**Background**

A specialist brand sells bare frames for first-person-view freestyle flying through hobby dealers. Pilots add their own motors, electronics, cameras and battery. They crash often and repair at the field. The brand needs a 5-inch quadcopter frame, 300 a year.

**Goals**

- Change a broken arm with one hex key, leaving the flight boards mounted. One spare arm fits every corner.
- Carry 130 mm propellers, at least 8 mm apart.
- Weigh at most 190 g bare, with screws.
- Fit a 240 × 205 × 65 mm case without motors, propellers or antennas.
- Tilt the flight camera and the action camera from 0 to 45° by hand.
- Stand on concrete with no metal touching it.

**Constraints**

- Loads: 15 N thrust per motor; 20 N from the battery on top; 50 N plugging and unplugging; 80 N forward from the action camera; a 100 N crash knock on an arm's end or the nose.
- Use: outdoors in dry weather, from grass and concrete.
- Motors: four M3 screws on a 16 mm circle, entering 3 mm.
- Flight boards: 30.5 mm square on 18 mm M3 studs, or 20 mm square.
- Video unit: 15 mm high, on a 30.5, 25.5 or 20 mm square.
- Flight camera: 20 mm wide and high, M2 side screws.
- Action camera: two 3 mm fingers of 7.5 mm end radius, M5 cross bolt.
- Battery: XT60 plug with ears, 60 A, reachable with the pack on top.
- Radio: an 18 × 11 mm receiver, two antenna tubes of 3 to 3.2 mm and a video antenna stem of 3.8 to 4 mm.
- The maker is a small sheet-routing and plastics workshop. It cannot cut carbon-fibre or glass-epoxy sheet, and cannot print flexible plastics.

The designer's answer:

### Where the propellers leave room for a body

The body must hold a 20 mm camera between side supports and posts, about 33 mm in all at the nose. The propeller discs set how wide it may be.

I put the motors at x ±87 and y ±70. Front and rear propellers then clear each other by 140 − 130 = 10 mm. Each disc stops 87 − 65 = 22 mm from the centre line, and the decks stay inside that at nose and tail.

- A square X of the same 223 mm diagonal has its motors at ±79. Its discs come within 14 mm of the centre line and cut the posts.
- A square X at ±87 clears the body, but is about 209 mm long over its feet. The case allows 205.

Height settles the electronics. The flight boards and the video unit sit one behind the other in a bay 25 mm high. Stacking the 15 mm video unit on the boards' 18 mm studs would need a bay of 33 mm and take the frame from 57 to 65 mm, which leaves nothing to spare within the limit of 65.

### Changing an arm under mounted boards

| Root | Arm change | Verdict |
|---|---|---|
| Arms and deck in one plate | Strip the whole frame | Fails the brief |
| Separate arm, two plain screw holes | One screw is also a board stud, so the boards come loose | Fails the brief |
| Separate arm on a tenon, with an open slot round the stud | One screw out, two slackened | Chosen |

The roots lie between a bottom and a middle plate, each 2.5 mm thick. On each side a key of the arms' own 5 mm sheet puts a tenon into the front and the rear arm. The mortises are 7.8 mm wide, with 0.03 mm of play a side. A blow in plan passes through the tenon into the key and the neighbouring arm.

Each root is crossed by two M3 screws. The arm screw runs in a fitted 3.05 mm hole and ends in a post. The stack screw, 11.3 mm away, goes on up as a board stud: 28 − 2.5 − 5 − 2.5 = 18 mm. Round it the mortise continues as an open slot. With the arm screw out and the stack and key screws half a turn slack, the arm slides out along its own axis.

The arm has no top or bottom, so one shape serves four corners with two turned over.

### An arm without carbon

Carbon sheet is ruled out. I weigh phenolic laminate against aluminium.

Aluminium of the same thickness has about twice the density. It would add some 90 g to the estimated 95 g of sheet parts and break the mass limit. At equal mass an aluminium arm is about 2.6 mm thick, and the 100 N knock puts some 630 MPa into it, so it stays bent. I take 5 mm laminate.

- **Thrust:** the worst section is 57 mm from the motor, where the arm is 10.9 mm wide. 15 × 57 × 6 / (10.9 × 5²) = 19 MPa.
- **Knock at the tip:** the lever grows by 20.5 mm. 100 × 77.5 × 6 / (10.9 × 5²) = 171 MPa. The laminate bears roughly 135 to 150, so the arm itself breaks at 80 to 90 N.
- **Stiffness:** 76 mm stands free. 15 × 76³ / (3 × 7,500 × 125) = 2.3 mm at full thrust.

### Top deck, cameras and battery

Eight aluminium posts and a 2 mm top plate close the box. The battery lies across two spans between posts, the longer one 53 mm. With 21.4 mm of plate left beside the openings, 20 × 53 / 4 / (21.4 × 2² / 6) = 19 MPa.

The flight camera hangs in soft inserts, squeezed into C-shaped side plates. Its pivot is 14.5 mm above the deck. A 20 mm square body needs 14.1 mm to turn.

The action camera's three lugs rise from a printed flange under a clamp plate. Four brass spacers carry the screws' preload past the plastic. The bolt is 7.7 mm above the lugs' base, just clear of the 7.5 mm fingers.

### Soft where it stretches, sprung where it cannot

The feet and camera inserts hold by stretch, which rules out our printers. Each mould makes 600 pieces a year, so they are moulded. The other fittings are needed 300 times each and are printed in PA12. Where one has to grip, it has slit collars or sprung jaws.

| Pieces | Material | Process | What that asks of the shape |
|---|---|---|---|
| Arms, keys | Phenolic laminate, 5 mm | Routed | 2 mm cutter, inside corners 1.1 mm |
| Decks; top, clamp and side plates | Phenolic laminate, 2.5 and 2 mm | Routed | 1.5 mm cutter, corners 0.8 mm, relieved tab slots |
| Posts | Aluminium 7075-T6 | Turned, tapped, anodised | M3, 8 mm deep at both ends |
| Skids (two hands), camera inserts | TPU | Injection moulded | Skids drafted 1.5°; 0.2 mm a side of squeeze |
| Bumper, camera mount, plug, antenna and receiver holders | PA12 | Printed | 0.25 mm of play, spacers under screws |
| Battery pad | EPDM | Laser-cut | Adhesive back |

Bought parts are 22 M3 screws, 16 brass spacers, two press nuts, four headed inserts, the XT60 plug and its two screws. A 2.5 mm laminate plate is too thin to hold a thread, so steel inserts take the stack screws.

### Plug and leads

The plug stands behind the battery and leans back by 10°. Its ears are screwed up against the holder's 4 mm ceiling, so the ceiling takes the pull of unplugging, and each screw carries 25 N of the 50 N push of plugging in.

The solder cups end 5 mm below the top plate's underside, just behind its rear edge. The antenna holder leaves 7 mm below them, which is tight for 12 AWG leads to turn forward over the video unit. Motor leads run along the arms.

### Built upside down

1. Press nuts and inserts into the middle plate and turn it over.
2. Drop the keys onto the nuts' shanks, add the bottom plate, and leave the key and stack screws half a turn slack.
3. Slide in the arms, fit arm screws and posts, and tighten.
4. Add bumper, nose posts, antenna and receiver holders, side plates and top plate.
5. Add camera mount, plug holder and pad. Stretch the skids on last.

### Check against the brief

- **Propeller gap 8 mm:** met, 10 mm, and about 9 if both arms slip within their play.
- **Case:** met, about 216 × 184 × 57 mm.
- **Mass 190 g:** about 170 g by estimate; to be weighed.
- **Thrust:** met, 19 MPa in the arm. The root puts 15 × 76 / 14 = 81 N on the stack screw, against a clamp force of about 1,300 N. The deck's edge, 7.7 mm beyond the arm screw, sees about 96 × 7.7 × 6 / (17 × 2.5²) = 42 MPa.
- **Battery:** met, 19 MPa.
- **100 N knock:** missed at the arm's end. A 6 mm arm would come down to about 119 MPa, but adds some 9 g and leaves an M3 × 8 motor screw only 2 mm of thread. The same knock puts some 790 N on the deck's edge, or 790 × 7.7 × 6 / (17 × 2.5²) = 340 MPa, so a deck may crack before the arm. Thicker sheet alone won't do: the decks would need 2.5 × √(340 / 135) = 4.0 mm, some 15 g more, and with 6 mm arms the frame would weigh about 170 + 9 + 15 = 194 g. A root that spreads the load, or another sheet that the maker can cut, has to be worked out before release, so that the arms and both decks bear the knock within the 190 g. The nose is to be tested.
- **Plug, 50 N:** to be tested. I estimate up to 26 MPa in the holder against 42. The ear screws engage only 3.2 mm. The mouth stays reachable, over 20 mm behind the battery pad.
- **Action camera, 80 N and tilt:** to be tested.
- **Flight camera tilt:** met for a body with central screws, with 0.4 mm to spare over the deck.
- **Arm change:** met, with one 2 mm key. The motor is unscrewed and moves to the new arm on its leads.
- **One spare arm:** met; the skids come in two hands.
- **No metal on the ground:** met on flat concrete, and on rough concrete with up to 1 mm of relief. The skids' floor is 7 mm thick, which puts the lowest screw heads 1.35 mm up. With 1 mm less they would be 0.35 mm up, within reach of rough concrete. A hard landing may still bring metal down, as the arms bend. The lowest heads are only 0.05 mm inside the bumper, and the arms bend by their 1.35 mm at 15 × 1.35 / 2.3 = 9 N each. The heads under the bottom plate are 2.85 mm up, which takes 15 × 2.85 / 2.3 = 19 N each. The bumper's floor must be at least 1 mm thicker, and how it is then drawn tight against the bottom plate has to be worked out.
- **Motor, board and video patterns:** met. Motor screws of 8 mm on the bare arm and 10 mm on the skid's spacers enter by 3 mm.
- **Receiver and antennas:** they fit; their grip is to be tested. A collar printed 0.25 mm large may hold the receiver tray with only about 2 N.
- **Outdoor use:** dry weather suits the laminate and the steel screws, which would swell and rust in the wet. The skids' wear on concrete and the plastics' life in sunlight are to be tested.

The model still lacks the stronger arms and decks and the thicker bumper floor. Two more weak spots remain. With a motor on it, an arm rings near √(15 / 0.0023 / 0.036) / 2π = 68 Hz, which may trouble the gyro. The printed bumper is stiff and absorbs little.

design.py (build123d, millimetres) builds the pieces and their assembly, and ends with product, the parts list, where each made piece names the folder of its shop programs. Its other words: bodies: what moves as one, the first standing still; joins: how the copies of a body hold; joints: a tree, each at 0 in the pose drawn; after: joints that move first; lifted: off the floor for this move; order: each copy with the way it comes from, and how far; show: about six seconds of the product at work; comes_out: pulls right out; carries: the load of its use; yearly: how many are made in a year; spec: the ratings, loads, sizes and flows of such a product. Part 1 of 2:

FILE: design.py
"""5-inch freestyle FPV quadcopter frame: four keyed arms between two decks, under a long top plate. The nose points to -y."""

import math

from build123d import *


LAMINATE = "phenolic laminate"
SOFT = "TPU"  # 95A; the skids and camera inserts hold by their stretch, and are moulded instead of printed
PRINTED = "PA12"

# Thicknesses and levels
ARM_T, DECK_T, PLATE_T, PAD_T, FLANGE_T = 5, 2.5, 2, 2, 2
SKID_FLOOR = 7
POST_SHORT = 25
POST_LONG = POST_SHORT + DECK_T + ARM_T
Z_ARM = SKID_FLOOR
Z_BOTTOM = Z_ARM - DECK_T
Z_MIDDLE = Z_ARM + ARM_T
Z_DECK = Z_MIDDLE + DECK_T
Z_TOP = Z_DECK + POST_SHORT
Z_ROOF = Z_TOP + PLATE_T
Z_CLAMP = Z_ROOF + FLANGE_T

# Holes, corners and fits
M3, M3_CLOSE, M3_CLEAR, M2_CLEAR = 3, 3.05, 3.2, 2.2  # the close size is for the screws of the arm roots
M2_PRINTED, M5_PRINTED, HEAD_CLEAR = 2.4, 5.5, 6.4
PITCH, ARM_SCREW, STACK_SCREW, KEY_SCREW_L = 0.5, 16, 28, 12
NUT_AF, NUT_H = 5.5, 1.5
NUT_SHANK_D, NUT_SHANK, NUT_HOLE = 4.2, 4, 4.1  # the press nuts' knurled shank, and its hole in the middle plate
PILOT_D, PILOT_DEPTH = 4.25, 1.7  # a key's seat on the end of that shank
BUSH_L, BUSH_HEAD_D, BUSH_HEAD, BUSH_SEAT_D = 2.4, 5.5, 0.6, 5.6  # headed M3 insert for each stack screw, sunk flush in the middle plate
SPACER_D, SPACER_BORE, SPACER_L = 4, 3.1, 2  # carries a screw's preload past plastic
FLANGE_SPACER_D, CHIN_SPACER_L = 5, 1.5
CRUSH_RIBS, CRUSH_H = (1.5, 6.4), 0.3  # between a printed piece and its plate: the screw flattens them before it meets its spacer, and so holds the piece tight
THIN_R, THICK_R, TIP_R = 0.8, 1.1, 0.6  # corners of thin plates, of 5 mm pieces, and of points
ARM_CHAMFER, PLATE_CHAMFER = 0.4, 0.3
PLAY = 0.03  # a side, at the tenons
TAB_PLAY = 0.05  # a side, at the side plates' tabs
PRINT_PLAY = 0.25  # a side, round printed pieces
STRETCH = 0.2  # a side, by which TPU pieces are smaller than what they grip
DRAFT = 1.5  # of the moulded skids
CLIP_D = 8.8  # printed collar on a standoff
CLIP_R, CLIP_SLIT = 2.5, 0.8  # it is slit, and grips the knurl with three flats, which open its jaw
SLEEVE_BORE, COLLAR_BORE = 5.8, 5.7  # inside those flats: the antenna holder stands between the decks, the receiver holder hangs by its grip

# Layout, for the +x side
MOTOR_X, MOTOR_Y, ARM_ANGLE = 87, 70, 36
MOTOR_CIRCLE = 16  # M3 motor mount of 22xx and 23xx motors
STACK, STACK_MEDIUM, STACK_SMALL = 30.5, 25.5, 20  # standard board and video unit squares
VIDEO_Y = 54
NOSE_POST, FRONT_POST, REAR_POST, TAIL_POST = (13.5, -71.8), (15, -26.5), (15, 26.5), (13.5, 78.6)
KEY_SCREW = (12.6, 0)

# Outlines are corners (x, y) or (x, y, radius). An arm has its motor at the origin and its root toward -x.
ARM_SHANK = [(-48.9, 2.4, 178), (-13.8, 6.6, 8), (-9.4, 10.3), (-5.4, 10.3), (-3, 8), (1.6, 8)]
ARM_SHORT_PRONG = [(3.2, 10.3), (7.7, 10.3), (9.7, 6.2)]
ARM_LONG_PRONG = [(16.8, -5.9), (9.7, -6.6), (7.8, -10.3), (3.8, -10.3)]
SLIT, SLIT_FROM, SHORT_TIP, LONG_TIP = 3.4, 5, 15.3, 21.4
ARM_EYE = [(2, 4), (-2.7, 4), (-6.6, 0, 2)]  # clears the motor's shaft clip
ARM_HEEL = [(-90, 6.6, 3), (-86, 10.6, 2), (-82.5, 10.6, 2), (-80, 8.9, 2)]
MORTISE_END, MORTISE_LOW, MORTISE_HIGH, CHEEK_END = -92.3, -6.6, 1.2, -99.5
ROOT_BUTT = (11.4, 15.2)  # left and right roots meet between these y
KEY_INNER, KEY_OUTER, KEY_HALF, ROOT_OUTER = 5.5, 18, 4, 17.6

# Decks
WAIST = [(18.1, 6.8, 8), (25.4, 14.3, 2), (25.4, 25.3, 2)]
MIDDLE_FRONT = [(0, -27.3, 70), (18.8, -31.2, 2)]
REAR_DECK = [(17.2, 32, 2), (17.2, 35.8), (18.8, 37.3), (18.8, 41.2), (15.2, 43.8, 4), (15.2, 64.8, 4), (18.8, 67.6), (18.8, 71.6), (16.8, 73.4),
             (17.8, 76), (17.8, 80.6), (15, 83), (11.5, 83), (7.8, 77.4), (0, 75.3, 3)]
FRONT_DECK_NOSE = [(0, -69.3, 15), (11.4, -76.8), (17.7, -73.3), (17.7, -66.3)]
FRONT_DECK = [(15.2, -63.2, 3), (15.2, -41.3), (17.7, -38.8), (17.7, -32, 2)]
BOTTOM_REAR = [(18.8, 31.2, 2), (0, 27.3, 70)]
CENTRE_WINDOW = (11, 18.6)
DECK_DIAMOND = [(0, 14), (3.5, 19), (0, 24)]
REAR_WINDOW = [(0, 55), (3.8, 57.4), (2.3, 68.5)]
REAR_LOUVRE = [(3.2, 46.6), (8.6, 50.4), (8.6, 54.8), (3.2, 51.6)]
VIDEO_SLOT, VIDEO_SLOT_W, VIDEO_SLOTS_Y, VIDEO_SLOT_PITCH = 8.4, 2.3, 53, 20.4
FRONT_LOUVRE = [(9.5, -43.8), (3.5, -50), (3.5, -59), (9.5, -53)]
TIE_HOLE, TIE_D = (11, -37), 2

# Top plate, pad and clamp plate
TAIL_NOTCH = 9.3  # half the gap between the top plate's rear ears
TOP_OUTLINE = [(5.6, -69.4), (11, -76.6), (17.2, -73.4), (17.2, -65.5), (15.2, -63), (15.2, -32.5), (18, -29.2), (18, -23.3), (15.9, -21.3),
               (15.9, 21.2), (18.7, 23.4), (18.7, 29.4), (15.2, 33, 4), (14.3, 55), (13.4, 57), (13.3, 69.4), (17.4, 72.5), (17.4, 80.5), (15, 82.7),
               (11.3, 82.7), (TAIL_NOTCH, 80.5), (TAIL_NOTCH, 76.6), (6.4, 73.6)]
TOP_FRONT_WINDOW = [(3, -29), (5.5, -26.3), (5.5, -10.6), (3, -8)]
TOP_NOSE_WINDOW = [(3, -61), (6, -57.5), (6, -41.5), (3, -38)]
TOP_REAR_WINDOW = [(0, 56.2), (3.7, 58.4), (2.8, 64.6), (0, 66.8)]
TOP_SLOT = [(2.4, 33), (3.9, 31), (7.8, 35.2), (5.9, 52.3), (4.5, 53.6), (2.4, 51.4)]
CHEVRONS = [[(2, 12.2), (9.3, 20.3), (9.3, 27), (2, 18.9)], [(5, -6), (10.2, -0.2), (10.2, 11.2), (5, 5.2)]]
CHEVRON_R = 1.2
PAD_OUTLINE = [(5, -7.5), (8.4, -11.6), (15.9, -4.4), (15.9, 22), (14.5, 31), (11.5, 58), (5.7, 61.4), (5.7, 53), (7.9, 35.2), (0, 26.8)]
PAD_NOTCH = 6.8
CLAMP_OUTLINE = [(5.3, -69.8), (10.9, -77), (17.6, -73), (17.6, -65), (15.1, -62.5, 3), (15.1, -32), (18, -29.7), (18, -23.2), (15, -20.4), (11, -20.4),
                 (7.8, -23.8), (7.8, -26.5), (4, -30)]
LUG_Y = -49.5
CLAMP_WINDOW = [(4, 14), (6.3, 9.3), (10.8, 9.3)]  # a quarter, about the lugs
NUT_TRAPS, NUT_TRAP_AF = [(8.25, -34), (9, -64.6)], 5.6

# Standoffs
POST_D, POST_WAIST, NOSE_POST_WAIST, KNURL, POST_TAPER, POST_CHAMFER = 6, 5, 5.5, 5, 1, 0.3
POST_THREAD, POST_DRILL, TAP_DRILL = 8, 10, 2.5

# Camera cage; corners are (y, z) above the front deck
CAMERA_BAY, INSERT_LIP = 20, 1.1  # 20 mm digital camera on M2 screws; a 19 mm one takes two washers
SIDE_X = CAMERA_BAY / 2 + INSERT_LIP
SIDE_NIP = 0.04  # the side plates stand this much over the standoffs, so the top plate clamps them
SIDE_FRONT, SIDE_H = -68.3, POST_LONG + SIDE_NIP
SIDE_HOLE = (-49.4, 28.3)
SIDE_MOUTH = [(SIDE_FRONT, 24.3), (-56, 24.3), (-54, 22), (-54, 14.5), (-55.5, 11.6), (-58.6, 11.6), (-62, 6.3), (SIDE_FRONT, 6.3)]
SIDE_BACK = [(-53.5, 0), (-53.5, 6), (-50.4, 12), (-49.8, 16), (-41, 16), (-35, 26), (-35, SIDE_H)]
TAB, TAB_SHORT_OF_FLUSH, FOOT_TAB_Y, HEAD_TABS_Y = 5, 0.1, -59.5, (-60, -42)
INSERT_GROOVE = PLATE_T - 2 * STRETCH
INSERT_FRONT = NOSE_POST[1] + NOSE_POST_WAIST / 2 - STRETCH  # the nose standoff presses the insert home
INSERT_OUTLINE = [(-67.2, 4.6), (-61, 4.6), (-57.5, 9.6), (-53.8, 9.4), (-50.6, 14.2), (-50.8, 17.2), (-49.6, 18.9), (-50, 22.5), (-53, 26), (INSERT_FRONT, 26), (INSERT_FRONT, 5.6)]
CAMERA_SLOT_AT, CAMERA_SLOT = (-61.8, 14.5), 8.4  # high enough for the camera to tilt from 0 to 45 degrees
INSERT_RECESS_AT, INSERT_RECESS, INSERT_RECESS_DEPTH = (-60, 20), (15, 4.2), 0.4

# Action camera mount (GoPro fingers, M5); corners are (y, z) above the top plate
LUG_T, LUG_GAP, OUTER_LUG_T, LUG_AXIS = 2.9, 3.3, 3.8, 10.5
OUTER_LUG = [(8.4, 2), (7.2, 6, 6), (7.2, 12.2), (3.3, 15.5)]
MIDDLE_LUG = [(12.6, 2), (12.6, 5.5), (3, 15.5)]
FLANGE_PROUD, LUG_BASE = 0.5, 2.8
FLANGE_PAD, FLANGE_PAD_X, FLANGE_NIP = (3, 6), 13, 0.3  # each side of the clamp plate bows over a pad like a leaf spring, and holds the flange tight

# Skid, in the arm's coordinates
SKID_OUTLINE = [(5.6, SLIT / 2), (2.2, 5.3), (-0.9, 7.6), (-1.2, 9.8, 1.5), (-5, 13, 4), (-10.4, 13, 4), (-14.3, 9.5, 1.5), (-13.2, 6.2), (-2.2, -5.3), (0.7, -7.6),
                (0.4, -10), (3, -12.7, 2.5), (9, -12.7), (11.3, -8.8), (18, -8), (24.9, -1.9, 1.5), (23.8, SLIT / 2, 1.5)]
SKID_WALL, RIB_FROM, SOFT_EDGE = 3.3, 5.6, 0.7
SHAFT_POCKET, SHAFT_POCKET_DEPTH, SHAFT_POCKET_R = 7.4, 3, 2  # clears the motor's shaft screw

# Chin bumper
BUMPER_OUTLINE = [(0, -71.8, 14), (11.5, -79.5, 3), (20.1, -74.7, 3), (20.1, -65.8, 2), (17.6, -64), (9, -64), (5, -67)]
BUMPER_FLOOR, BUMPER_WALL = 3.2, 2.2

# XT60 plug with ears, and its holder; depths run down from the plug's mouth
PLUG_Y, PLUG_Z, PLUG_TILT = 88.2, 10.2, 10
PLUG_W, PLUG_H, PLUG_L, PLUG_BEVEL, PLUG_WALL, PLUG_CAVITY = 15.6, 8.1, 12, 2.7, 0.65, 7.5
PIN_D, PIN_PITCH, PIN_SUNK, PIN_END = 3.5, 7.2, 0.5, 17.5
PIN_COLLAR = (4.6, 1.5, 9.8)  # diameter, length and depth of the collar that is moulded in
PLUG_R, PLUG_KEY, PIN_BORE, PIN_SLIT, CUP_D, CUP_DEPTH = 0.4, (1.2, 1.4), 1.8, 0.4, 2.7, 4
EAR_SPAN, EAR_FROM, EAR_TO, EAR_PITCH, EAR_HOLE = 27, 4, 7.8, 21.8, 2.4
EAR_SCREW_D, EAR_SCREW, EAR_PILOT, EAR_PILOT_MOUTH = 2.2, 7, 1.75, 0.6  # two screws draw the ears up against the holder from below
HOLDER_FRONT, HOLDER_BACK, HOLDER_DEPTH, HOLDER_TOP_HALF, HOLDER_WALL = 8, 7.7, 13, 12.9, 1
HOLDER_BROW, HOLDER_BEVEL = 5.3, 4.5  # depth of the bar over the front opening; the lower back edge
BOSS_D, BOSS_H, BOSS_BORE, TAIL_CLEAR_Y = 8.6, 4, 5.9, 83.1
GUIDE, GUIDE_H = (1, 3), 1.5  # two tabs under the holder centre it between the top plate's ears
BOSS_WEB = [(13.5, 79.5), (17.7, 79.5), (14.5, 89), (13.5, 89)]  # in plan: runs each boss out into the side wall
BOSS_GUSSET, BOSS_GUSSET_X = [(76.5, 0, 0), (83, 0, 0), (83, 9, 0), (80.1, 9, 0), (79.3, 5, 4), (76.5, 3, 1.5)], (8, 12)  # (y, z): blends it into the front

# Antenna holder; corners are (y, z) above the rear deck
SLEEVE_LOW, SLEEVE_HIGH, SLEEVE_JAW, SLEEVE_SLIT = 9, 11, -90, -150  # heights, and where the jaw and the slit lie, in degrees from +x
ANTENNA_BODY = [(79.7, 0), (90, 0, 4), (97.5, 10, 8), (96, 21.5, 5), (79.7, 21.5)]
TUBE_ROOT, TUBE_D, TUBE_BORE, TUBE_L, TUBE_SPREAD, TUBE_RISE = (11.5, 84.5, 3.8), 7.4, 3.3, 18.5, 46, 8  # takes antenna tubes of 3 to 3.2
ANTENNA_PLAN = [(17.7, 79.7), (12.4, 98)]  # its sides run into the sleeves
ANTENNA_FRONT, ANTENNA_BAY = 82, 18.6  # its face between the sleeves, and that face's width
ANTENNA_EDGE, TUBE_EDGE, TUBE_BLEND = 3, 1.6, 1.5
TUBE_FLOOR, WIRE_BORE = 4, 2  # the tube's stop, and the antenna wire's way in from the rear bay
VIDEO_BORE, VIDEO_BORE_AT, VIDEO_RISE, VIDEO_L = 4.1, (82, 3.5), 22, 16.5  # takes a stem of 3.8 to 4
JAW_L, JAW_T, JAW_ANGLE, JAW_SLIT = 12, 2.1, 100, 0.8  # a sprung strip of each socket's wall
JAW_PAD, JAW_PAD_W, JAW_PAD_RAMP = 0.7, 1.4, 1.5  # its pad, which stands into the bore
LEAD_ROOM = (89, 13, 6)  # back, floor and corner radius of the room for the battery leads

# Receiver holder
COLLAR_H, COLLAR_JAW, COLLAR_SLIT = 7.5, 90, 135  # height, and where the jaw and the slit lie, in degrees from +x
TRAY_W, TRAY_L, TRAY_Y, TRAY_WALL, TRAY_R = 20, 12.4, 31, 1.1, 1.9  # inside; takes an 18 x 11 nano receiver in its sleeve
NOTCH_W, NOTCH_DEPTH = 4, 2  # for its leads and antenna


def flipped(corners, sx=-1, sy=1):
    return [(sx * x, sy * y, *r) for x, y, *r in corners]


def whole(half):
    """An outline from its +x half."""
    return half + flipped([c for c in reversed(half) if c[0]])


def pair(*points):
    return [(side * x, y) for x, y in points for side in (1, -1)]


def square(pitch, y=0):
    return pair((pitch / 2, y - pitch / 2), (pitch / 2, y + pitch / 2))


def rounded(corners, radius=THIN_R):
    """A face through the corners, each rounded by its own radius or by the common one."""
    points = [Vector(c[0], c[1]) for c in corners]
    turn = sum(a.cross(b).Z for a, b in zip(points, points[1:] + points[:1]))
    with BuildSketch(mode=Mode.PRIVATE) as sketch:
        Polygon(*(points if turn > 0 else points[::-1]), align=None)
        for point, corner in zip(points, corners):
            r = corner[2] if len(corner) > 2 else radius
            if r:
                fillet(sketch.vertices().sort_by_distance(point)[0], r)
    return sketch.face()


def to_arm(x, y):
    """A place in the frame, in the coordinates of the arm at +x, +y."""
    v = Vector(x - MOTOR_X, y - MOTOR_Y).rotate(Axis.Z, -ARM_ANGLE)
    return v.X, v.Y


def to_frame(u, v):
    p = Vector(u, v).rotate(Axis.Z, ARM_ANGLE)
    return MOTOR_X + p.X, MOTOR_Y + p.Y


def cheek_corner(end, y):
    """Where the end of the root's outer cheek crosses the line y."""
    a = math.radians(ARM_ANGLE)
    return end, (y - MOTOR_Y - end * math.sin(a)) / math.cos(a)


def tenon_corner(side, x):
    """Where the side of the tenon crosses the line x."""
    a = math.radians(ARM_ANGLE)
    return (x - MOTOR_X + side * math.sin(a)) / math.cos(a), side


def arm_outline():
    """The mortise runs on as a slot round the stack screw, so the arm slides out while that screw stays in the stack."""
    shoulder, (u, v), r = KEY_HALF + PLAY, to_arm(STACK / 2, STACK / 2), M3_CLOSE / 2
    slot = [(MORTISE_END, v - r, TIP_R), (u + r, v - r, M3 / 2), (u + r, v + r, M3 / 2), (MORTISE_END, v + r, TIP_R)]
    root = [to_arm(ROOT_OUTER, shoulder), cheek_corner(CHEEK_END, shoulder), (CHEEK_END, MORTISE_LOW, 1.2), (MORTISE_END, MORTISE_LOW), *slot, (MORTISE_END, MORTISE_HIGH),
            tenon_corner(MORTISE_HIGH, KEY_INNER), to_arm(PLAY, ROOT_BUTT[0]), to_arm(PLAY, ROOT_BUTT[1])]
    fork = [(SHORT_TIP, SLIT / 2, TIP_R), (SLIT_FROM, SLIT / 2), *ARM_EYE, *flipped(ARM_EYE[-2::-1], 1, -1), (SLIT_FROM, -SLIT / 2), (LONG_TIP, -SLIT / 2, TIP_R)]
    return rounded(root + ARM_HEEL + ARM_SHANK + ARM_SHORT_PRONG + fork + ARM_LONG_PRONG + flipped(ARM_SHANK[::-1], 1, -1), THICK_R)


def tab_slot(y):
    """The two slots for a tab of the side plates, with relieved corners."""
    width, length = PLATE_T + 2 * TAB_PLAY, TAB + 2 * TAB_PLAY
    with BuildSketch(mode=Mode.PRIVATE) as sketch:
        with Locations(*pair((SIDE_X + PLATE_T / 2, y))):
            Rectangle(width, length)
            with GridLocations(width, length - 2 * THIN_R, 2, 2):
                Circle(THIN_R)
    return sketch.sketch


def rim(builder, end):
    """The outer edges of a plate's top (-1) or bottom (0) face."""
    return builder.faces().sort_by(Axis.Z)[end].outer_wire().edges()


def make_arm():
    """One shape serves all four corners: two arms are turned over."""
    with BuildPart() as arm:
        extrude(arm_outline(), ARM_T)
        chamfer(rim(arm, 0) + rim(arm, -1), ARM_CHAMFER)
        with PolarLocations(MOTOR_CIRCLE / 2, 4, 45):
            Hole(M3_CLEAR / 2)
        with Locations(to_arm(*REAR_POST)):
            Hole(M3_CLOSE / 2)
    return arm.part


def make_key():
    """Cut from the arms' own sheet. Its two tenons enter the front and the rear arm of one side."""
    tenon = [cheek_corner(CHEEK_END - PLAY, KEY_HALF), (CHEEK_END - PLAY, MORTISE_LOW + PLAY), (MORTISE_END - PLAY, MORTISE_LOW + PLAY), (MORTISE_END - PLAY, MORTISE_HIGH - PLAY),
             tenon_corner(MORTISE_HIGH - PLAY, KEY_INNER)]
    half = [(KEY_OUTER, KEY_HALF), *(to_frame(*c) for c in tenon)]
    with BuildPart() as key:
        extrude(rounded(half + flipped(half[::-1], 1, -1), THICK_R), ARM_T)
        chamfer(rim(key, 0) + rim(key, -1), ARM_CHAMFER)
        with Locations((STACK_SMALL / 2, STACK_SMALL / 2), (STACK_SMALL / 2, -STACK_SMALL / 2)):
            Hole(M3_CLEAR / 2)
        with Locations((*KEY_SCREW, ARM_T)):
            CounterBoreHole(M3_CLOSE / 2, PILOT_D / 2, PILOT_DEPTH)
    return key.part


def bottom_outline():
    return rounded(whole(FRONT_DECK_NOSE + FRONT_DECK + flipped(WAIST[::-1], 1, -1) + WAIST + BOTTOM_REAR))


def make_bottom_plate():
    with BuildPart() as plate:
        extrude(bottom_outline(), DECK_T)
        chamfer(rim(plate, 0) + rim(plate, -1), PLATE_CHAMFER)
        with BuildSketch():
            RectangleRounded(*CENTRE_WINDOW, THIN_R)
            add([rounded(FRONT_LOUVRE), rounded(flipped(FRONT_LOUVRE)), tab_slot(FOOT_TAB_Y)])
        extrude(amount=DECK_T, mode=Mode.SUBTRACT)
        with Locations(*pair(FRONT_POST, REAR_POST)):
            Hole(M3_CLOSE / 2)
        with Locations(*pair(NOSE_POST, KEY_SCREW), *square(STACK), *square(STACK_SMALL)):
            Hole(M3_CLEAR / 2)
        with Locations(*pair(TIE_HOLE)):
            Hole(TIE_D / 2)
    return plate.part


def make_middle_plate():
    with BuildPart() as plate:
        extrude(rounded(whole(MIDDLE_FRONT + flipped(WAIST[::-1], 1, -1) + WAIST + REAR_DECK)), DECK_T)
        chamfer(rim(plate, 0) + rim(plate, -1), PLATE_CHAMFER)
        with BuildSketch():
            RectangleRounded(*CENTRE_WINDOW, THIN_R)
            add([rounded(c) for c in (whole(DECK_DIAMOND), flipped(whole(DECK_DIAMOND), 1, -1), whole(REAR_WINDOW), REAR_LOUVRE, flipped(REAR_LOUVRE))])
            with Locations((0, VIDEO_SLOTS_Y)), GridLocations(STACK_SMALL, VIDEO_SLOT_PITCH, 2, 2):
                SlotOverall(VIDEO_SLOT, VIDEO_SLOT_W, rotation=90)
        extrude(amount=DECK_T, mode=Mode.SUBTRACT)
        with Locations(*pair(FRONT_POST, REAR_POST)):
            Hole(M3_CLOSE / 2)
        with Locations(*pair(TAIL_POST), *square(STACK_SMALL), *square(STACK, VIDEO_Y)):
            Hole(M3_CLEAR / 2)
        with Locations(*square(STACK_MEDIUM, VIDEO_Y)):
            Hole(M2_CLEAR / 2)
        with Locations(*pair(KEY_SCREW)):
            Hole(NUT_HOLE / 2)
        with Locations((0, 0, DECK_T)), Locations(*square(STACK)):
            CounterBoreHole(NUT_HOLE / 2, BUSH_SEAT_D / 2, BUSH_HEAD)
    return plate.part


def chevrons():
    return [rounded(flipped(c, side), CHEVRON_R) for c in CHEVRONS for side in (1, -1)]


def make_top_plate():
    with BuildPart() as plate:
        extrude(rounded(whole(TOP_OUTLINE)), PLATE_T)
        chamfer(rim(plate, 0) + rim(plate, -1), PLATE_CHAMFER)
        with BuildSketch():
            add([rounded(c) for c in (whole(TOP_FRONT_WINDOW), whole(TOP_NOSE_WINDOW), whole(TOP_REAR_WINDOW), TOP_SLOT, flipped(TOP_SLOT))])
            add(chevrons() + [tab_slot(y) for y in HEAD_TABS_Y])
        extrude(amount=PLATE_T, mode=Mode.SUBTRACT)
        with Locations(*pair(NOSE_POST, FRONT_POST, REAR_POST, TAIL_POST)):
            Hole(M3_CLEAR / 2)
    return plate.part


def make_battery_pad():
    with BuildPart() as pad:
        with BuildSketch():
            add(rounded(whole(PAD_OUTLINE)))
            add(chevrons(), mode=Mode.SUBTRACT)
            with Locations(*pair(REAR_POST)):
                Circle(PAD_NOTCH / 2, mode=Mode.SUBTRACT)
        extrude(amount=PAD_T)
    return pad.part


def clamp_window():
    return Pos(0, LUG_Y) * rounded(whole(CLAMP_WINDOW + flipped(CLAMP_WINDOW[::-1], 1, -1)))


def make_clamp_plate():
    with BuildPart() as plate:
        extrude(rounded(whole(CLAMP_OUTLINE)), PLATE_T)
        chamfer(rim(plate, -1), PLATE_CHAMFER)
        with BuildSketch() as windows:
            with Locations(*pair(*NUT_TRAPS)):
                RegularPolygon(NUT_TRAP_AF / 2, 6, major_radius=False)
            fillet(windows.vertices(), THIN_R)
            add(clamp_window())
        extrude(amount=PLATE_T, mode=Mode.SUBTRACT)
        with Locations(*pair(NOSE_POST, FRONT_POST)):
            Hole(M3_CLEAR / 2)
    return plate.part


def side_outline():
    return rounded([*SIDE_MOUTH, (SIDE_FRONT, 0), *SIDE_BACK, (SIDE_FRONT, SIDE_H)])


def make_side_plate():
    """Lies flat: its x is the frame's y, its y the height over the front deck."""
    tabs = [(FOOT_TAB_Y, 0, DECK_T), *((y, SIDE_H, PLATE_T) for y in HEAD_TABS_Y)]
    with BuildPart() as plate:
        with BuildSketch():
            add(side_outline())
            for y, shoulder, through in tabs:
                with Locations((y, shoulder)):
                    Rectangle(TAB, 2 * (through - TAB_SHORT_OF_FLUSH))
                    with GridLocations(TAB + 2 * THIN_R, 0, 2, 1):
                        Circle(THIN_R, mode=Mode.SUBTRACT)
        extrude(amount=PLATE_T)
        with Locations(SIDE_HOLE):
            Hole(TIE_D / 2)
    return plate.part


def make_right_insert():
    """Lies like the side plate, about its middle plane. The web is squeezed in the plate's mouth, and a lip pinches each face of the plate."""
    mouth = [(INSERT_FRONT, SIDE_MOUTH[0][1], 0), *SIDE_MOUTH[1:-1], (INSERT_FRONT, SIDE_MOUTH[-1][1], 0)]
    groove, face = INSERT_GROOVE / 2, PLATE_T / 2 + INSERT_LIP
    with BuildPart() as insert:
        with BuildSketch():
            add(rounded(mouth))
            offset(amount=STRETCH)
            add(rounded(INSERT_OUTLINE), mode=Mode.INTERSECT)
        extrude(amount=groove)
        extrude(Plane.XY.offset(groove) * rounded(INSERT_OUTLINE), face - groove)
        with BuildSketch(Plane.XY.offset(face)), Locations(INSERT_RECESS_AT):
            RectangleRounded(*INSERT_RECESS, THICK_R)
        extrude(amount=-INSERT_RECESS_DEPTH, mode=Mode.SUBTRACT)
        with BuildSketch(), Locations(CAMERA_SLOT_AT):
            SlotOverall(CAMERA_SLOT, M2_PRINTED)
        extrude(amount=face, mode=Mode.SUBTRACT)
        mirror(about=Plane.XY)
    return insert.part


def make_left_insert():
    """Comes from the same mould as the right one."""
    return make_right_insert()


def make_camera_mount():
    lugs = Plane.YZ.shift_origin((0, LUG_Y, 0))
    outer_x = LUG_T / 2 + LUG_GAP
    with BuildPart() as mount:
        with BuildSketch():
            add(rounded(whole(CLAMP_OUTLINE)))
            offset(amount=FLANGE_PROUD)
        extrude(amount=FLANGE_T)
        with BuildSketch(Plane.XY.offset(FLANGE_T)), Locations(*pair((FLANGE_PAD_X, LUG_Y))):
            RectangleRounded(*FLANGE_PAD, THIN_R)
        extrude(amount=FLANGE_NIP)
        with BuildSketch():
            add(clamp_window())
            offset(amount=-PRINT_PLAY)
        extrude(amount=LUG_BASE)
        extrude(lugs * rounded(whole(MIDDLE_LUG)), LUG_T / 2, both=True)
        for x in (outer_x, -outer_x - OUTER_LUG_T):
            extrude(lugs.offset(x) * rounded(whole([(*OUTER_LUG[0], 0), *OUTER_LUG[1:]])), OUTER_LUG_T)
        with Locations(lugs), Locations((0, LUG_AXIS)):
            Hole(M5_PRINTED / 2)
        with Locations(*pair(NOSE_POST, FRONT_POST)):
            Hole((FLANGE_SPACER_D + PRINT_PLAY) / 2)
    return mount.part


def post_side(length, waist):
    """A standoff's outside as (radius, z): a knurled band at each end, and a waist."""
    end = [(POST_D / 2 - POST_CHAMFER, 0), (POST_D / 2, POST_CHAMFER), (POST_D / 2, KNURL), (waist / 2, KNURL + POST_TAPER)]
    return end + [(r, length - z) for r, z in reversed(end)]


def post(length, waist):
    point = TAP_DRILL / 2 / math.tan(math.radians(59))
    hole = [(0, POST_DRILL + point), (TAP_DRILL / 2, POST_DRILL), (TAP_DRILL / 2, POST_THREAD), (M3 / 2, POST_THREAD), (M3 / 2, 0)]
    with BuildPart() as standoff:
        with BuildSketch(Plane.XZ):
            Polygon(*hole, *post_side(length, waist), *((r, length - z) for r, z in reversed(hole)), align=None)
        revolve(axis=Axis.Z)
    return standoff.part


def make_standoff():
    return post(POST_SHORT, POST_WAIST)


def make_nose_standoff():
    return post(POST_LONG, NOSE_POST_WAIST)


def make_skid():
    """Is stretched over the long prong and the opposite lobe. A motor takes two M3x10 through the skid's spacers and two M3x8 on the bare arm: all four enter it by 3."""
    seat = Plane.XY.offset(SKID_FLOOR)
    with BuildPart() as skid:
        for height in (-SKID_FLOOR, SKID_WALL):
            half = extrude(seat * rounded(SKID_OUTLINE, THICK_R), height, mode=Mode.PRIVATE).solid()
            add(half.draft(half.faces().filter_by(Axis.Z, reverse=True), seat, math.copysign(DRAFT, height)))
        fillet(rim(skid, 0) + rim(skid, -1), SOFT_EDGE)
        with BuildSketch(seat):
            add(arm_outline())
            offset(amount=-STRETCH)
            with Locations((RIB_FROM, 0)):
                Rectangle(MOTOR_CIRCLE, MOTOR_CIRCLE - 2, align=(Align.MAX, Align.CENTER))
        extrude(amount=SKID_WALL, mode=Mode.SUBTRACT)
        with BuildSketch(seat):
            Circle(SHAFT_POCKET / 2)
        extrude(amount=-SHAFT_POCKET_DEPTH, taper=DRAFT, mode=Mode.SUBTRACT)
        fillet(skid.edges(Select.LAST).sort_by(Axis.Z)[0], SHAFT_POCKET_R)
        for angle, depth in ((45, SKID_FLOOR), (-45, SKID_FLOOR - SPACER_L)):
            with BuildSketch(), PolarLocations(MOTOR_CIRCLE / 2, 2, angle):
                Circle(HEAD_CLEAR / 2)
            extrude(amount=depth, taper=DRAFT, mode=Mode.SUBTRACT)
        with PolarLocations(MOTOR_CIRCLE / 2, 2, -45):
            Hole(SPACER_D / 2 - STRETCH)
    return skid.part


def make_mirrored_skid():
    with BuildPart() as skid:
        add(mirror(make_skid(), Plane.XZ, mode=Mode.PRIVATE))
    return skid.part


def crush_ribs(post):
    """A rib before and one behind each spacer at a pair of standoffs."""
    with BuildSketch(mode=Mode.PRIVATE) as sketch:
        with Locations(*pair(post)):
            Rectangle(*CRUSH_RIBS)
            Circle((SPACER_D + PRINT_PLAY) / 2, mode=Mode.SUBTRACT)
    return sketch.sketch


def make_chin_bumper():
    with BuildPart() as bumper:
        extrude(rounded(whole(BUMPER_OUTLINE)), BUMPER_FLOOR + BUMPER_WALL)
        fillet(rim(bumper, 0) + rim(bumper, -1), SOFT_EDGE)
        with BuildSketch(Plane.XY.offset(BUMPER_FLOOR)):
            add(bottom_outline())
            offset(amount=PRINT_PLAY)
        extrude(amount=BUMPER_WALL, mode=Mode.SUBTRACT)
        with Locations(*(Pos(*at) * Rot(180, 0, 0) for at in pair(NOSE_POST))):
            CounterBoreHole((SPACER_D + PRINT_PLAY) / 2, HEAD_CLEAR / 2, BUMPER_FLOOR - CHIN_SPACER_L)
        extrude(Pos(0, 0, BUMPER_FLOOR) * crush_ribs(NOSE_POST), CRUSH_H, dir=(0, 0, 1))
    return bumper.part


PLUG = Plane(Pos(0, PLUG_Y, PLUG_Z) * Rot(-PLUG_TILT, 0, 0))  # the plug's mouth, over the top plate


def plug_section(inset):
    x, y, bevel = PLUG_W / 2 - inset, PLUG_H / 2 - inset, PLUG_BEVEL - inset / 2
    return rounded([(x, -y), (x, y), (bevel - x, y), (-x, y - bevel), (-x, bevel - y), (bevel - x, -y)], PLUG_R)


def make_plug_housing():
    with BuildPart() as housing:
        extrude(plug_section(0), -PLUG_L)
        with BuildSketch(Plane.XY.offset(-EAR_FROM)):
            RectangleRounded(EAR_SPAN, PLUG_H, PLUG_R)
            with GridLocations(EAR_PITCH, 0, 2, 1):
                Circle(EAR_HOLE / 2, mode=Mode.SUBTRACT)
        extrude(amount=EAR_FROM - EAR_TO)
        with BuildSketch():
            add(plug_section(PLUG_WALL))
            with Locations((0, PLUG_WALL - PLUG_H / 2)):
                Rectangle(*PLUG_KEY, mode=Mode.SUBTRACT)
        extrude(amount=-PLUG_CAVITY, mode=Mode.SUBTRACT)
        with GridLocations(PIN_PITCH, 0, 2, 1):
            Hole(PIN_D / 2)
        with Locations((0, 0, -PIN_COLLAR[2])), GridLocations(PIN_PITCH, 0, 2, 1):
            Cylinder(PIN_COLLAR[0] / 2, PIN_COLLAR[1], mode=Mode.SUBTRACT)
    return housing.part


def make_plug_pin():
    with BuildPart() as pin:
        with BuildSketch(Plane.XY.offset(-PIN_SUNK)):
            Circle(PIN_D / 2)
        extrude(amount=PIN_SUNK - PIN_END)
        fillet(rim(pin, -1), TIP_R)
        with Locations((0, 0, -PIN_COLLAR[2])):
            Cylinder(PIN_COLLAR[0] / 2, PIN_COLLAR[1])
        with BuildSketch():
            Circle(PIN_BORE / 2)
            for angle in (45, 135):
                Rectangle(2 * PIN_D, PIN_SLIT, rotation=angle)
        extrude(amount=1 - PLUG_CAVITY, mode=Mode.SUBTRACT)
        with Locations(Pos(0, 0, -PIN_END) * Rot(180, 0, 0)):
            Hole(CUP_D / 2, CUP_DEPTH)  # solder cup for a 12 AWG lead
    return pin.part


def make_plug_holder():
    """The plug goes in from below and is screwed to the ceiling by its ears."""
    room_w, room_h, room_span = (size + 2 * PRINT_PLAY for size in (PLUG_W, PLUG_H, EAR_SPAN))
    half = room_span / 2 + HOLDER_WALL
    section = whole([(half, -HOLDER_DEPTH, 0), (half, -EAR_TO, 8), (HOLDER_TOP_HALF, 0)])
    side = [(-HOLDER_FRONT, 0), (HOLDER_BACK, 0), (HOLDER_BACK, HOLDER_BEVEL - HOLDER_DEPTH, 3), (HOLDER_BACK - HOLDER_BEVEL, -HOLDER_DEPTH, 0), (-HOLDER_FRONT, -HOLDER_DEPTH, 0)]
    ceiling = PLUG.offset(-EAR_FROM)
    with BuildPart() as boss:
        Cylinder(BOSS_D / 2, BOSS_H, align=(Align.CENTER, Align.CENTER, Align.MIN))
        fillet(rim(boss, -1), THIN_R)
    with BuildPart() as holder:
        extrude(PLUG * (Plane.XZ.offset(-HOLDER_BACK) * rounded(section)), HOLDER_FRONT + HOLDER_BACK)
        extrude(PLUG * (Plane.YZ * rounded(side, SOFT_EDGE)), 2 * half, both=True, mode=Mode.INTERSECT)
        with BuildSketch(), Locations((0, TAIL_CLEAR_Y)):
            Rectangle(3 * half, 2 * HOLDER_FRONT, align=(Align.CENTER, Align.MAX))
        extrude(amount=-HOLDER_DEPTH, mode=Mode.SUBTRACT)
        with Locations(*pair(TAIL_POST)):
            add(boss.part)
        with BuildSketch():
            add([rounded(flipped(BOSS_WEB, side), 0) for side in (1, -1)])
        extrude(amount=BOSS_H - THIN_R)
        for x in (BOSS_GUSSET_X[0], -BOSS_GUSSET_X[1]):
            extrude(Plane.YZ.offset(x) * rounded(BOSS_GUSSET), BOSS_GUSSET_X[1] - BOSS_GUSSET_X[0])
        with BuildSketch(PLUG):
            RectangleRounded(room_w, room_h, PLUG_R)
        extrude(amount=-2 * HOLDER_DEPTH, mode=Mode.SUBTRACT)
        with BuildSketch(ceiling):
            Rectangle(room_span, room_h)
        extrude(amount=-HOLDER_DEPTH, mode=Mode.SUBTRACT)
        with BuildSketch(ceiling):
            Rectangle(3 * half, room_h)
        extrude(amount=EAR_FROM - EAR_TO - PRINT_PLAY, mode=Mode.SUBTRACT)
        with BuildSketch(PLUG.offset(-HOLDER_BROW)):
            Rectangle(room_w, 2 * HOLDER_FRONT, align=(Align.CENTER, Align.MAX))
        extrude(amount=-HOLDER_DEPTH, mode=Mode.SUBTRACT)
        with Locations(PLUG), GridLocations(EAR_PITCH, 0, 2, 1):
            CounterBoreHole(EAR_PILOT / 2, EAR_HOLE / 2, EAR_PILOT_MOUTH, EAR_TO)
        with Locations((0, 0, SPACER_L + HOLDER_DEPTH)), Locations(*pair(TAIL_POST)):
            CounterBoreHole((SPACER_D + PRINT_PLAY) / 2, BOSS_BORE / 2, HOLDER_DEPTH)
        extrude(crush_ribs(TAIL_POST), CRUSH_H, dir=(0, 0, -1))
        with BuildSketch(), Locations(*pair((TAIL_NOTCH - PRINT_PLAY - GUIDE[0] / 2, TAIL_POST[1]))):
            Rectangle(*GUIDE)
        extrude(amount=-GUIDE_H)
        chamfer(holder.edges(Select.LAST).group_by(Axis.Z)[0], PLATE_CHAMFER)
    return holder.part


def clip_bores(post, bore, jaw, slit):
    """The bores of two slit collars on a pair of standoffs. The flat toward jaw presses each standoff into the vee of the other two."""
    with BuildSketch(mode=Mode.PRIVATE) as sketch:
        with Locations(post):
            RegularPolygon(bore / 2, 3, major_radius=False, rotation=jaw + 180)
        fillet(sketch.vertices(), CLIP_R)
        with Locations(post), PolarLocations(bore / 2, 1, slit):
            Rectangle(CLIP_D - bore + CLIP_SLIT / 2, CLIP_SLIT)
        mirror(about=Plane.YZ)
    return sketch.sketch


def socket_room(bore, length):
    """What an antenna socket along z leaves empty: the bore, less its jaw's pad, and the gap round the jaw, which lies toward +x."""
    r, root = bore / 2, length - JAW_L
    wedge = lambda apex: rounded([(apex, 0), *((apex + 2 * bore, side * 2 * bore * math.tan(math.radians(JAW_ANGLE / 2))) for side in (1, -1))], 0)
    pad = [(r, length), (r - JAW_PAD, length - JAW_PAD_RAMP), (r, length - 2 * JAW_PAD_RAMP), (r + JAW_PAD, length - JAW_PAD_RAMP)]
    with BuildSketch(mode=Mode.PRIVATE) as jaw:
        Circle(r + JAW_T)
        add(wedge(JAW_SLIT / 2), mode=Mode.INTERSECT)
    with BuildPart(mode=Mode.PRIVATE) as room:
        with BuildSketch(Plane.XY.offset(root)):
            Circle(r + JAW_T + JAW_SLIT)
            add(wedge(-JAW_SLIT / 2), mode=Mode.INTERSECT)
            add(jaw.sketch, mode=Mode.SUBTRACT)
        extrude(amount=JAW_L + JAW_T)
        Cylinder(r, length + JAW_T, align=(Align.CENTER, Align.CENTER, Align.MIN))
        extrude(Plane.XZ * rounded(pad, 0), JAW_PAD_W / 2, both=True, mode=Mode.SUBTRACT)
    return room.part


def make_antenna_holder():
    """Four slit sleeves grip the tail standoffs. Two slanted sockets take the receiver's antenna tubes, and a middle one the video antenna."""
    spread, rise = math.radians(TUBE_SPREAD), math.radians(TUBE_RISE)
    ways = [Vector(side * math.sin(spread), math.cos(spread), math.tan(rise)) for side in (1, -1)]
    tubes = [Plane((side * TUBE_ROOT[0], *TUBE_ROOT[1:]), x_dir=way.cross(way.cross(Vector(0, 0, 1))), z_dir=way) for side, way in zip((1, -1), ways)]
    video = Plane(Pos(0, *VIDEO_BORE_AT) * Rot(VIDEO_RISE - 90, 0, -90))
    with BuildPart() as holder:
        extrude(Plane.YZ * rounded(ANTENNA_BODY, 0), ANTENNA_PLAN[0][0] + 1, both=True)
        extrude(rounded(whole(ANTENNA_PLAN), 0), POST_SHORT, mode=Mode.INTERSECT)
        sides = holder.faces().sort_by(Axis.X)
        fillet([e for e in sides[0].edges() + sides[-1].edges() if e.center().Y > ANTENNA_FRONT], ANTENNA_EDGE)
        with BuildSketch(), Locations(*pair(TAIL_POST)):
            Circle(CLIP_D / 2)
        extrude(amount=POST_SHORT - PRINT_PLAY)
        gap = [(TAIL_POST[1] - CLIP_D, SLEEVE_LOW, 0), (ANTENNA_FRONT, SLEEVE_LOW), (ANTENNA_FRONT, POST_SHORT - SLEEVE_HIGH), (TAIL_POST[1] - CLIP_D, POST_SHORT - SLEEVE_HIGH, 0)]
        extrude(Plane.YZ * rounded(gap, TUBE_EDGE), TAIL_POST[0] + CLIP_D, both=True, mode=Mode.SUBTRACT)
        for back, floor, radius in ((ANTENNA_FRONT, 0, TUBE_EDGE), LEAD_ROOM):
            with BuildSketch(Plane.XY.offset(floor)), Locations((0, back)):
                RectangleRounded(ANTENNA_BAY, ANTENNA_BAY, radius, align=(Align.CENTER, Align.MAX))
            extrude(amount=POST_SHORT, mode=Mode.SUBTRACT)
        with BuildSketch(*tubes):
            Circle(TUBE_D / 2)
        extrude(amount=TUBE_L)
        fillet(holder.edges(Select.NEW), TUBE_BLEND)
        fillet([holder.edges().filter_by(GeomType.CIRCLE).sort_by(lambda e: (e.arc_center - tube.offset(TUBE_L).origin).length)[0] for tube in tubes], TUBE_EDGE)
        with Locations(*(tube.offset(TUBE_FLOOR) for tube in tubes)):
            add(socket_room(TUBE_BORE, TUBE_L - TUBE_FLOOR), mode=Mode.SUBTRACT)
        with BuildSketch(*tubes):
            Circle(WIRE_BORE / 2)
        extrude(amount=2 * TUBE_FLOOR, both=True, mode=Mode.SUBTRACT)
        with Locations(video.offset(-JAW_T)):
            add(socket_room(VIDEO_BORE, VIDEO_L + JAW_T), mode=Mode.SUBTRACT)
        extrude(clip_bores(TAIL_POST, SLEEVE_BORE, SLEEVE_JAW, SLEEVE_SLIT), POST_SHORT, dir=(0, 0, 1), mode=Mode.SUBTRACT)
    return holder.part


def make_receiver_holder():
    """A tray that the top plate closes, hung by two slit collars on the standoffs' knurls."""
    with BuildPart() as holder:
        with BuildSketch():
            with Locations((0, TRAY_Y)):
                RectangleRounded(TRAY_W + 2 * TRAY_WALL, TRAY_L + 2 * TRAY_WALL, TRAY_R)
            with Locations((0, TRAY_Y - TRAY_L / 2 - TRAY_WALL)):
                Rectangle(2 * REAR_POST[0], CLIP_D / 2, align=(Align.CENTER, Align.MIN))
            with Locations(*pair(REAR_POST)):
                Circle(CLIP_D / 2)
        extrude(amount=COLLAR_H)
        with BuildSketch(Plane.XY.offset(TRAY_WALL)):
            with Locations((0, TRAY_Y)):
                RectangleRounded(TRAY_W, TRAY_L, THIN_R)
        extrude(amount=COLLAR_H, mode=Mode.SUBTRACT)
        with BuildSketch(Plane.XY.offset(COLLAR_H - NOTCH_DEPTH)), Locations((0, TRAY_Y)):
            Rectangle(NOTCH_W, 2 * TRAY_L)
        extrude(amount=NOTCH_DEPTH, mode=Mode.SUBTRACT)
        extrude(clip_bores(REAR_POST, COLLAR_BORE, COLLAR_JAW, COLLAR_SLIT), COLLAR_H, dir=(0, 0, 1), mode=Mode.SUBTRACT)
    return holder.part


def screw(length, button=True):
    """M3, ISO 7380 or DIN 7984."""
    if button:
        head, top, key = [(2.85, 0), (2.85, 0.25)], 1.65, 2
    else:
        head, top, key = [(2.75, 0), (2.75, 1.8), (2.55, 2)], 2, 2
    with BuildPart() as part:
        with BuildSketch(Plane.XZ):
            with BuildLine():
                Polyline((1.2, top), (0, top), (0, -length), (1.15, -length), (M3 / 2, 0.35 - length), (M3 / 2, 0), *head)
                RadiusArc(head[-1], (1.2, top), -3.3) if button else Line(head[-1], (1.2, top))
            make_face()
        revolve(axis=Axis.Z)
        with BuildSketch(Plane.XY.offset(top)):
            RegularPolygon(key / 2, 6, major_radius=False)
        extrude(amount=-0.6 * top, mode=Mode.SUBTRACT)
    return part.part


def make_plug_screw():
    """Pan head, thread-forming, with a cross recess."""
    head_d, head, recess = 4, 1.6, (2, 0.5)
    with BuildPart() as part:
        with BuildSketch():
            Circle(head_d / 2)
        extrude(amount=head)
        fillet(rim(part, -1), THIN_R)
        with BuildSketch():
            Circle(EAR_SCREW_D / 2)
        extrude(amount=-EAR_SCREW)
        chamfer(rim(part, 0), PLATE_CHAMFER)
        with BuildSketch(Plane.XY.offset(head)):
            for angle in (0, 90):
                Rectangle(*recess, rotation=angle)
        extrude(amount=-0.6 * head, mode=Mode.SUBTRACT)
    return part.part


def make_root_insert():
    """Headed M3 press-in insert, from the top of its head at z = 0 down. The screw draws the head onto its seat."""
    with BuildPart() as insert:
        add([ring(BUSH_HEAD_D, M3, BUSH_HEAD), ring(NUT_SHANK_D, M3, BUSH_L)])
        chamfer(rim(insert, 0), PLATE_CHAMFER)
    return insert.part


def make_nut():
    """M3 press nut with a hexagon head; its knurled shank points to -z."""
    seat, corner, edge = NUT_AF / 2 - 0.05, 0.6 * NUT_AF, 0.35
    with BuildPart() as nut:
        with BuildSketch(Plane.XZ):
            Polygon((M3 / 2, -NUT_SHANK), (NUT_SHANK_D / 2, -NUT_SHANK), (NUT_SHANK_D / 2, 0), (corner, 0), (corner, NUT_H - edge), (seat, NUT_H), (M3 / 2, NUT_H), align=None)
        revolve(axis=Axis.Z)
        with BuildSketch():
            RegularPolygon(NUT_AF / 2, 6, major_radius=False)
        extrude(amount=NUT_SHANK, both=True, mode=Mode.INTERSECT)
        chamfer(rim(nut, 0), PLATE_CHAMFER)
    return nut.part

def ring(outside, bore, length):
    """A bought insert or spacer, from z = 0 down."""
    with BuildPart(mode=Mode.PRIVATE) as part:
        with BuildSketch():
            Circle(outside / 2)
            Circle(bore / 2, mode=Mode.SUBTRACT)
        extrude(amount=-length)
    return part.part


def at_motor(sx, sy, z=0):
    return Pos(sx * MOTOR_X, sy * MOTOR_Y, z) * Rot(0, 0, sy * (ARM_ANGLE if sx > 0 else 180 - ARM_ANGLE))


CORNERS = [(1, -1), (-1, -1), (1, 1), (-1, 1)]  # of Arm-1 to Arm-4


def from_below(places, z):
    return [Pos(*at, z) * Rot(180, 0, 0) for at in places]


if __name__ == "__main__":
    arm, key, side_plate, skid, mirrored_skid = make_arm(), make_key(), make_side_plate(), make_skid(), make_mirrored_skid()
    standoff, nose_standoff, nut, pin = make_standoff(), make_nose_standoff(), make_nut(), make_plug_pin()
    m3 = {length: screw(length) for length in (8, 10, 12, ARM_SCREW, STACK_SCREW)}
    socket_screw, plug_screw, bush = screw(8, button=False), make_plug_screw(), make_root_insert()
    spacer, chin_spacer, flange_spacer = ring(SPACER_D, SPACER_BORE, SPACER_L), ring(SPACER_D, SPACER_BORE, CHIN_SPACER_L), ring(FLANGE_SPACER_D, SPACER_BORE, FLANGE_T)
    turned_over = Pos(0, 0, ARM_T) * Rot(180, 0, 0)
    plug = Pos(0, 0, Z_ROOF) * PLUG.location
    assembly = Compound(children=[
        Pos(0, 0, Z_BOTTOM) * make_bottom_plate(),  # Bottom plate-1
        Pos(0, 0, Z_MIDDLE) * make_middle_plate(),  # Middle plate-1
        Pos(0, 0, Z_TOP) * make_top_plate(),  # Top plate-1
        at_motor(1, -1, Z_ARM) * turned_over * arm,  # Arm-1
        at_motor(-1, -1, Z_ARM) * arm,  # Arm-2
        at_motor(1, 1, Z_ARM) * arm,  # Arm-3
        at_motor(-1, 1, Z_ARM) * turned_over * arm,  # Arm-4
        at_motor(1, -1) * mirrored_skid,  # Mirrored skid-1
        at_motor(-1, -1) * skid,  # Skid-1
        at_motor(1, 1) * skid,  # Skid-2
        at_motor(-1, 1) * mirrored_skid,  # Mirrored skid-2
        *[Pos(0, 0, Z_ARM) * Rot(0, 0, angle) * key for angle in (0, 180)],  # Key
        *[Pos(*at, Z_DECK) * standoff for at in pair(FRONT_POST, REAR_POST, TAIL_POST)],  # Standoff
        *[Pos(*at, Z_ARM) * nose_standoff for at in pair(NOSE_POST)],  # Nose standoff
        *[Pos(x, 0, Z_ARM) * Plane.YZ.location * side_plate for x in (SIDE_X, -SIDE_X - PLATE_T)],  # Side plate
        Pos(SIDE_X + PLATE_T / 2, 0, Z_ARM) * Plane.YZ.location * make_right_insert(),  # Right insert-1
        Pos(-SIDE_X - PLATE_T / 2, 0, Z_ARM) * Plane.YZ.location * make_left_insert(),  # Left insert-1
        Pos(0, 0, Z_BOTTOM - BUMPER_FLOOR) * make_chin_bumper(),  # Chin bumper-1
        Pos(0, 0, Z_ROOF) * make_camera_mount(),  # Camera mount-1
        Pos(0, 0, Z_CLAMP) * make_clamp_plate(),  # Clamp plate-1
        Pos(0, 0, Z_ROOF) * make_battery_pad(),  # Battery pad-1
        Pos(0, 0, Z_DECK) * make_antenna_holder(),  # Antenna holder-1
        Pos(0, 0, Z_TOP - COLLAR_H) * make_receiver_holder(),  # Receiver holder-1
        Pos(0, 0, Z_ROOF) * make_plug_holder(),  # Plug holder-1
        plug * make_plug_housing(),  # Plug housing-1
        *[plug * Pos(x, 0) * pin for x in (PIN_PITCH / 2, -PIN_PITCH / 2)],  # Plug pin
        *[plug * place * plug_screw for place in from_below(pair((EAR_PITCH / 2, 0)), -EAR_TO)],  # Plug screw
        *[place * m3[ARM_SCREW] for place in from_below(pair(FRONT_POST, REAR_POST), Z_BOTTOM)],  # Arm screw
        *[place * m3[STACK_SCREW] for place in from_below(square(STACK), Z_BOTTOM)],  # Stack screw
        *[place * m3[KEY_SCREW_L] for place in from_below(pair(KEY_SCREW), Z_BOTTOM)],  # Key screw
        *[Pos(*at, Z_DECK) * bush for at in square(STACK)],  # Root insert
        *[at_motor(sx, sy, Z_ARM) * place * spacer for sx, sy in CORNERS for place in PolarLocations(MOTOR_CIRCLE / 2, 2, -45 * sx * sy)],  # Spacer
        *[Pos(*at, Z_ROOF + SPACER_L) * spacer for at in pair(TAIL_POST)],  # Spacer
        *[Pos(*at, Z_BOTTOM) * chin_spacer for at in pair(NOSE_POST)],  # Chin spacer
        *[Pos(*at, Z_CLAMP) * flange_spacer for at in pair(NOSE_POST, FRONT_POST)],  # Flange spacer
        *[Pos(*at, Z_DECK) * nut for at in pair(KEY_SCREW)],  # Key nut
        *[place * m3[10] for place in from_below(pair(NOSE_POST), Z_BOTTOM - CHIN_SPACER_L)],  # Chin screw
        *[place * m3[8] for place in from_below(pair(TAIL_POST), Z_MIDDLE)],  # Tail screw
        *[Pos(*at, Z_ROOF) * m3[8] for at in pair(REAR_POST)],  # Top screw
        *[Pos(*at, Z_CLAMP + PLATE_T) * m3[12] for at in pair(NOSE_POST, FRONT_POST)],  # Clamp screw
        *[Pos(*at, Z_ROOF + SPACER_L) * socket_screw for at in pair(TAIL_POST)],  # Holder screw
    ])


def copies(name, count):
    return [f"{name}-{k + 1}" for k in range(count)]


def made(name, material, finish, **more):
    return {name: {"folder": name.lower().replace(" ", "_"), "material": material, "finish": finish, **more}}


def tapped(at, z0, z1):
    return {"male": False, "d": M3, "pitch": PITCH, "from": [*at, z0], "to": [*at, z1]}


def post_threads(length):
    return [tapped((0, 0), 0, POST_THREAD), tapped((0, 0), length, length - POST_THREAD)]


def outward(sx, sy):
    return [sx * math.cos(math.radians(ARM_ANGLE)), sy * math.sin(math.radians(ARM_ANGLE)), 0]


CARBON, WHITE, ANODISED, DARK_STEEL = "#2e2e2d plastic", "#f4f3ef plastic", "black anodised", "#6b6864 steel"
XT60 = "XT60 male battery plug with ears, 60 A"
UP, DOWN = [0, 0, 1], [0, 0, -1]
ROOT_SCREWS = {"arm screw": (FRONT_POST, ARM_SCREW), "stack screw": ((STACK / 2, -STACK / 2), STACK_SCREW), "key screw": (KEY_SCREW, KEY_SCREW_L)}
SCREWS_OUT = {name: 360 * (length + 2) / PITCH for name, (_, length) in ROOT_SCREWS.items()}
ARM_FREE = {"undo arm screw": SCREWS_OUT["arm screw"], "undo stack screw": 180, "undo key screw": 180}
ARM_OUT = 45
SKIDS = ["Mirrored skid-1", "Skid-1", "Skid-2", "Mirrored skid-2"]

product = {
    "name": "5-inch freestyle FPV quadcopter frame",
    "yearly": 300,
    "pieces": {
        **made("Arm", LAMINATE, CARBON),
        **made("Key", LAMINATE, CARBON),
        **made("Bottom plate", LAMINATE, CARBON),
        **made("Middle plate", LAMINATE, CARBON),
        **made("Top plate", LAMINATE, CARBON),
        **made("Clamp plate", LAMINATE, CARBON),
        **made("Side plate", LAMINATE, CARBON),
        **made("Standoff", "aluminium 7075-T6", ANODISED, threads=post_threads(POST_SHORT)),
        **made("Nose standoff", "aluminium 7075-T6", ANODISED, threads=post_threads(POST_LONG)),
        **made("Battery pad", "rubber EPDM", "#39393b rubber"),
        **made("Skid", SOFT, WHITE),
        **made("Mirrored skid", SOFT, WHITE),
        **made("Chin bumper", PRINTED, WHITE),
        **made("Right insert", SOFT, WHITE),
        **made("Left insert", SOFT, WHITE, folder="right_insert"),
        **made("Camera mount", PRINTED, WHITE),
        **made("Plug holder", PRINTED, WHITE),
        **made("Antenna holder", PRINTED, WHITE),
        **made("Receiver holder", PRINTED, WHITE),
        "Plug housing": {"bought": XT60, "material": "PA6", "finish": "#ffb81c plastic", "grams": 1.8},
        "Plug pin": {"bought": XT60, "material": "brass C360", "finish": "gold", "grams": 1},
        "Root insert": {"bought": "headed press-in insert M3 with knurled shank 4.2, head 5.5 x 0.6", "material": "steel C45", "finish": "#2e2e2d steel", "threads": [tapped((0, 0), 0, -BUSH_L)]},
        "Chin spacer": {"bought": "brass spacer 4 x 3.1 x 1.5", "material": "brass C360", "finish": "brass"},
        "Spacer": {"bought": "brass spacer 4 x 3.1 x 2", "material": "brass C360", "finish": "brass"},
        "Flange spacer": {"bought": "brass spacer 5 x 3.1 x 2", "material": "brass C360", "finish": "brass"},
        "Plug screw": {"bought": "thread-forming pan-head screw for plastics 2.2 x 7", "material": "bolt steel 23MnB4", "finish": "zinc steel",
                       "threads": [{"male": True, "d": EAR_SCREW_D, "pitch": -1, "from": [0, 0, 0], "to": [0, 0, -EAR_SCREW]}]},
        # The M3 screws are of alloy steel and come with a patch of threadlocker. They are tightened to 0.8 N m, those on 4 mm spacers to 0.5.
        "Arm screw": {"bought": f"ISO7380 M3x{ARM_SCREW}", "finish": DARK_STEEL},
        "Stack screw": {"bought": f"ISO7380 M3x{STACK_SCREW}", "finish": DARK_STEEL},
        "Key screw": {"bought": f"ISO7380 M3x{KEY_SCREW_L}", "finish": DARK_STEEL},
        "Key nut": {"bought": "hexagon press nut M3 with knurled shank 4.2 x 4", "material": "steel C45", "finish": DARK_STEEL, "threads": [tapped((0, 0), NUT_H, -NUT_SHANK)]},
        "Chin screw": {"bought": "ISO7380 M3x10", "finish": DARK_STEEL},
        "Tail screw": {"bought": "ISO7380 M3x8", "finish": DARK_STEEL},
        "Top screw": {"bought": "ISO7380 M3x8", "finish": DARK_STEEL},
        "Clamp screw": {"bought": "ISO7380 M3x12", "finish": DARK_STEEL},
        "Holder screw": {"bought": "low-head socket screw DIN 7984 M3x8", "material": "alloy steel 42CrMo4", "finish": DARK_STEEL, "threads": [{**tapped((0, 0), 0, -8), "male": True}]},
    },
    "bodies": {"frame": ["Bottom plate-1"], "front right arm": ["Arm-1", "Mirrored skid-1", *copies("Spacer", 2)],
               "arm screw": ["Arm screw-1"], "stack screw": ["Stack screw-1"], "key screw": ["Key screw-1"]},
    "joints": [
        *[{"name": f"undo {name}", "type": "screw", "on": "frame", "moves": name, "at": [*at, Z_BOTTOM], "axis": DOWN, "pitch": PITCH,
           "range": [0, SCREWS_OUT[name]], "comes_out": True, "lifted": True} for name, (at, _) in ROOT_SCREWS.items()],
        {"name": "change arm", "type": "slide", "on": "frame", "moves": "front right arm", "at": [STACK / 2, -STACK / 2, Z_ARM + ARM_T / 2], "axis": outward(1, -1),
         "range": [0, ARM_OUT], "comes_out": True, "lifted": True, "after": ARM_FREE},
    ],
    "show": [
        {"move": ARM_FREE, "seconds": 1.5},
        {"move": {"change arm": ARM_OUT}, "seconds": 1.5},
        {"move": {"change arm": 0}, "seconds": 1.5},
        {"move": dict.fromkeys(ARM_FREE, 0), "seconds": 1.5},
    ],
    "carries": [{"on": ["Battery pad-1"], "newtons": 20}],  # a 220 g battery at 9 g
    "spec": {
        "grams": 170,
        "loads": [
            *[{"on": name, "newtons": 15, "way": UP, "at": [sx * MOTOR_X, sy * MOTOR_Y, Z_MIDDLE]} for name, (sx, sy) in zip(copies("Arm", 4), CORNERS)],  # full thrust of a 2207 motor
            *[{"on": "Plug housing-1", "newtons": 50, "way": list(way * PLUG.z_dir), "at": [0, PLUG_Y, Z_ROOF + PLUG_Z]} for way in (1, -1)],  # unplugging and plugging in
            {"on": "Camera mount-1", "newtons": 80, "way": [0, -1, 0], "at": [0, LUG_Y, Z_ROOF + LUG_AXIS]},  # a 160 g camera at 50 g
        ],
    },
    # Supply: the XT60 plug takes a 22.2 V pack at up to 60 A. It is sold without leads: the owner solders them into its cups and lays them forward under the top plate.
    # As on all such aircraft the lead has no fuse or switch: unplugging cuts the supply.
    "joins": [
        *[[skid_copy, arm_copy, "press"] for skid_copy, arm_copy in zip(SKIDS, copies("Arm", 4))],
        *[[spacer_copy, SKIDS[k // 2], "press"] for k, spacer_copy in enumerate(copies("Spacer", 8))],
        ["Right insert-1", "Side plate-1", "press"],
        ["Left insert-1", "Side plate-2", "press"],
        *[["Receiver holder-1", post_copy, "press"] for post_copy in ("Standoff-3", "Standoff-4")],
        *[["Antenna holder-1", post_copy, "press"] for post_copy in ("Standoff-5", "Standoff-6")],
        *[[nut_copy, "Middle plate-1", "press"] for nut_copy in copies("Key nut", 2) + copies("Root insert", 4)],
        ["Battery pad-1", "Top plate-1", "glue"],  # its own adhesive back
    ],
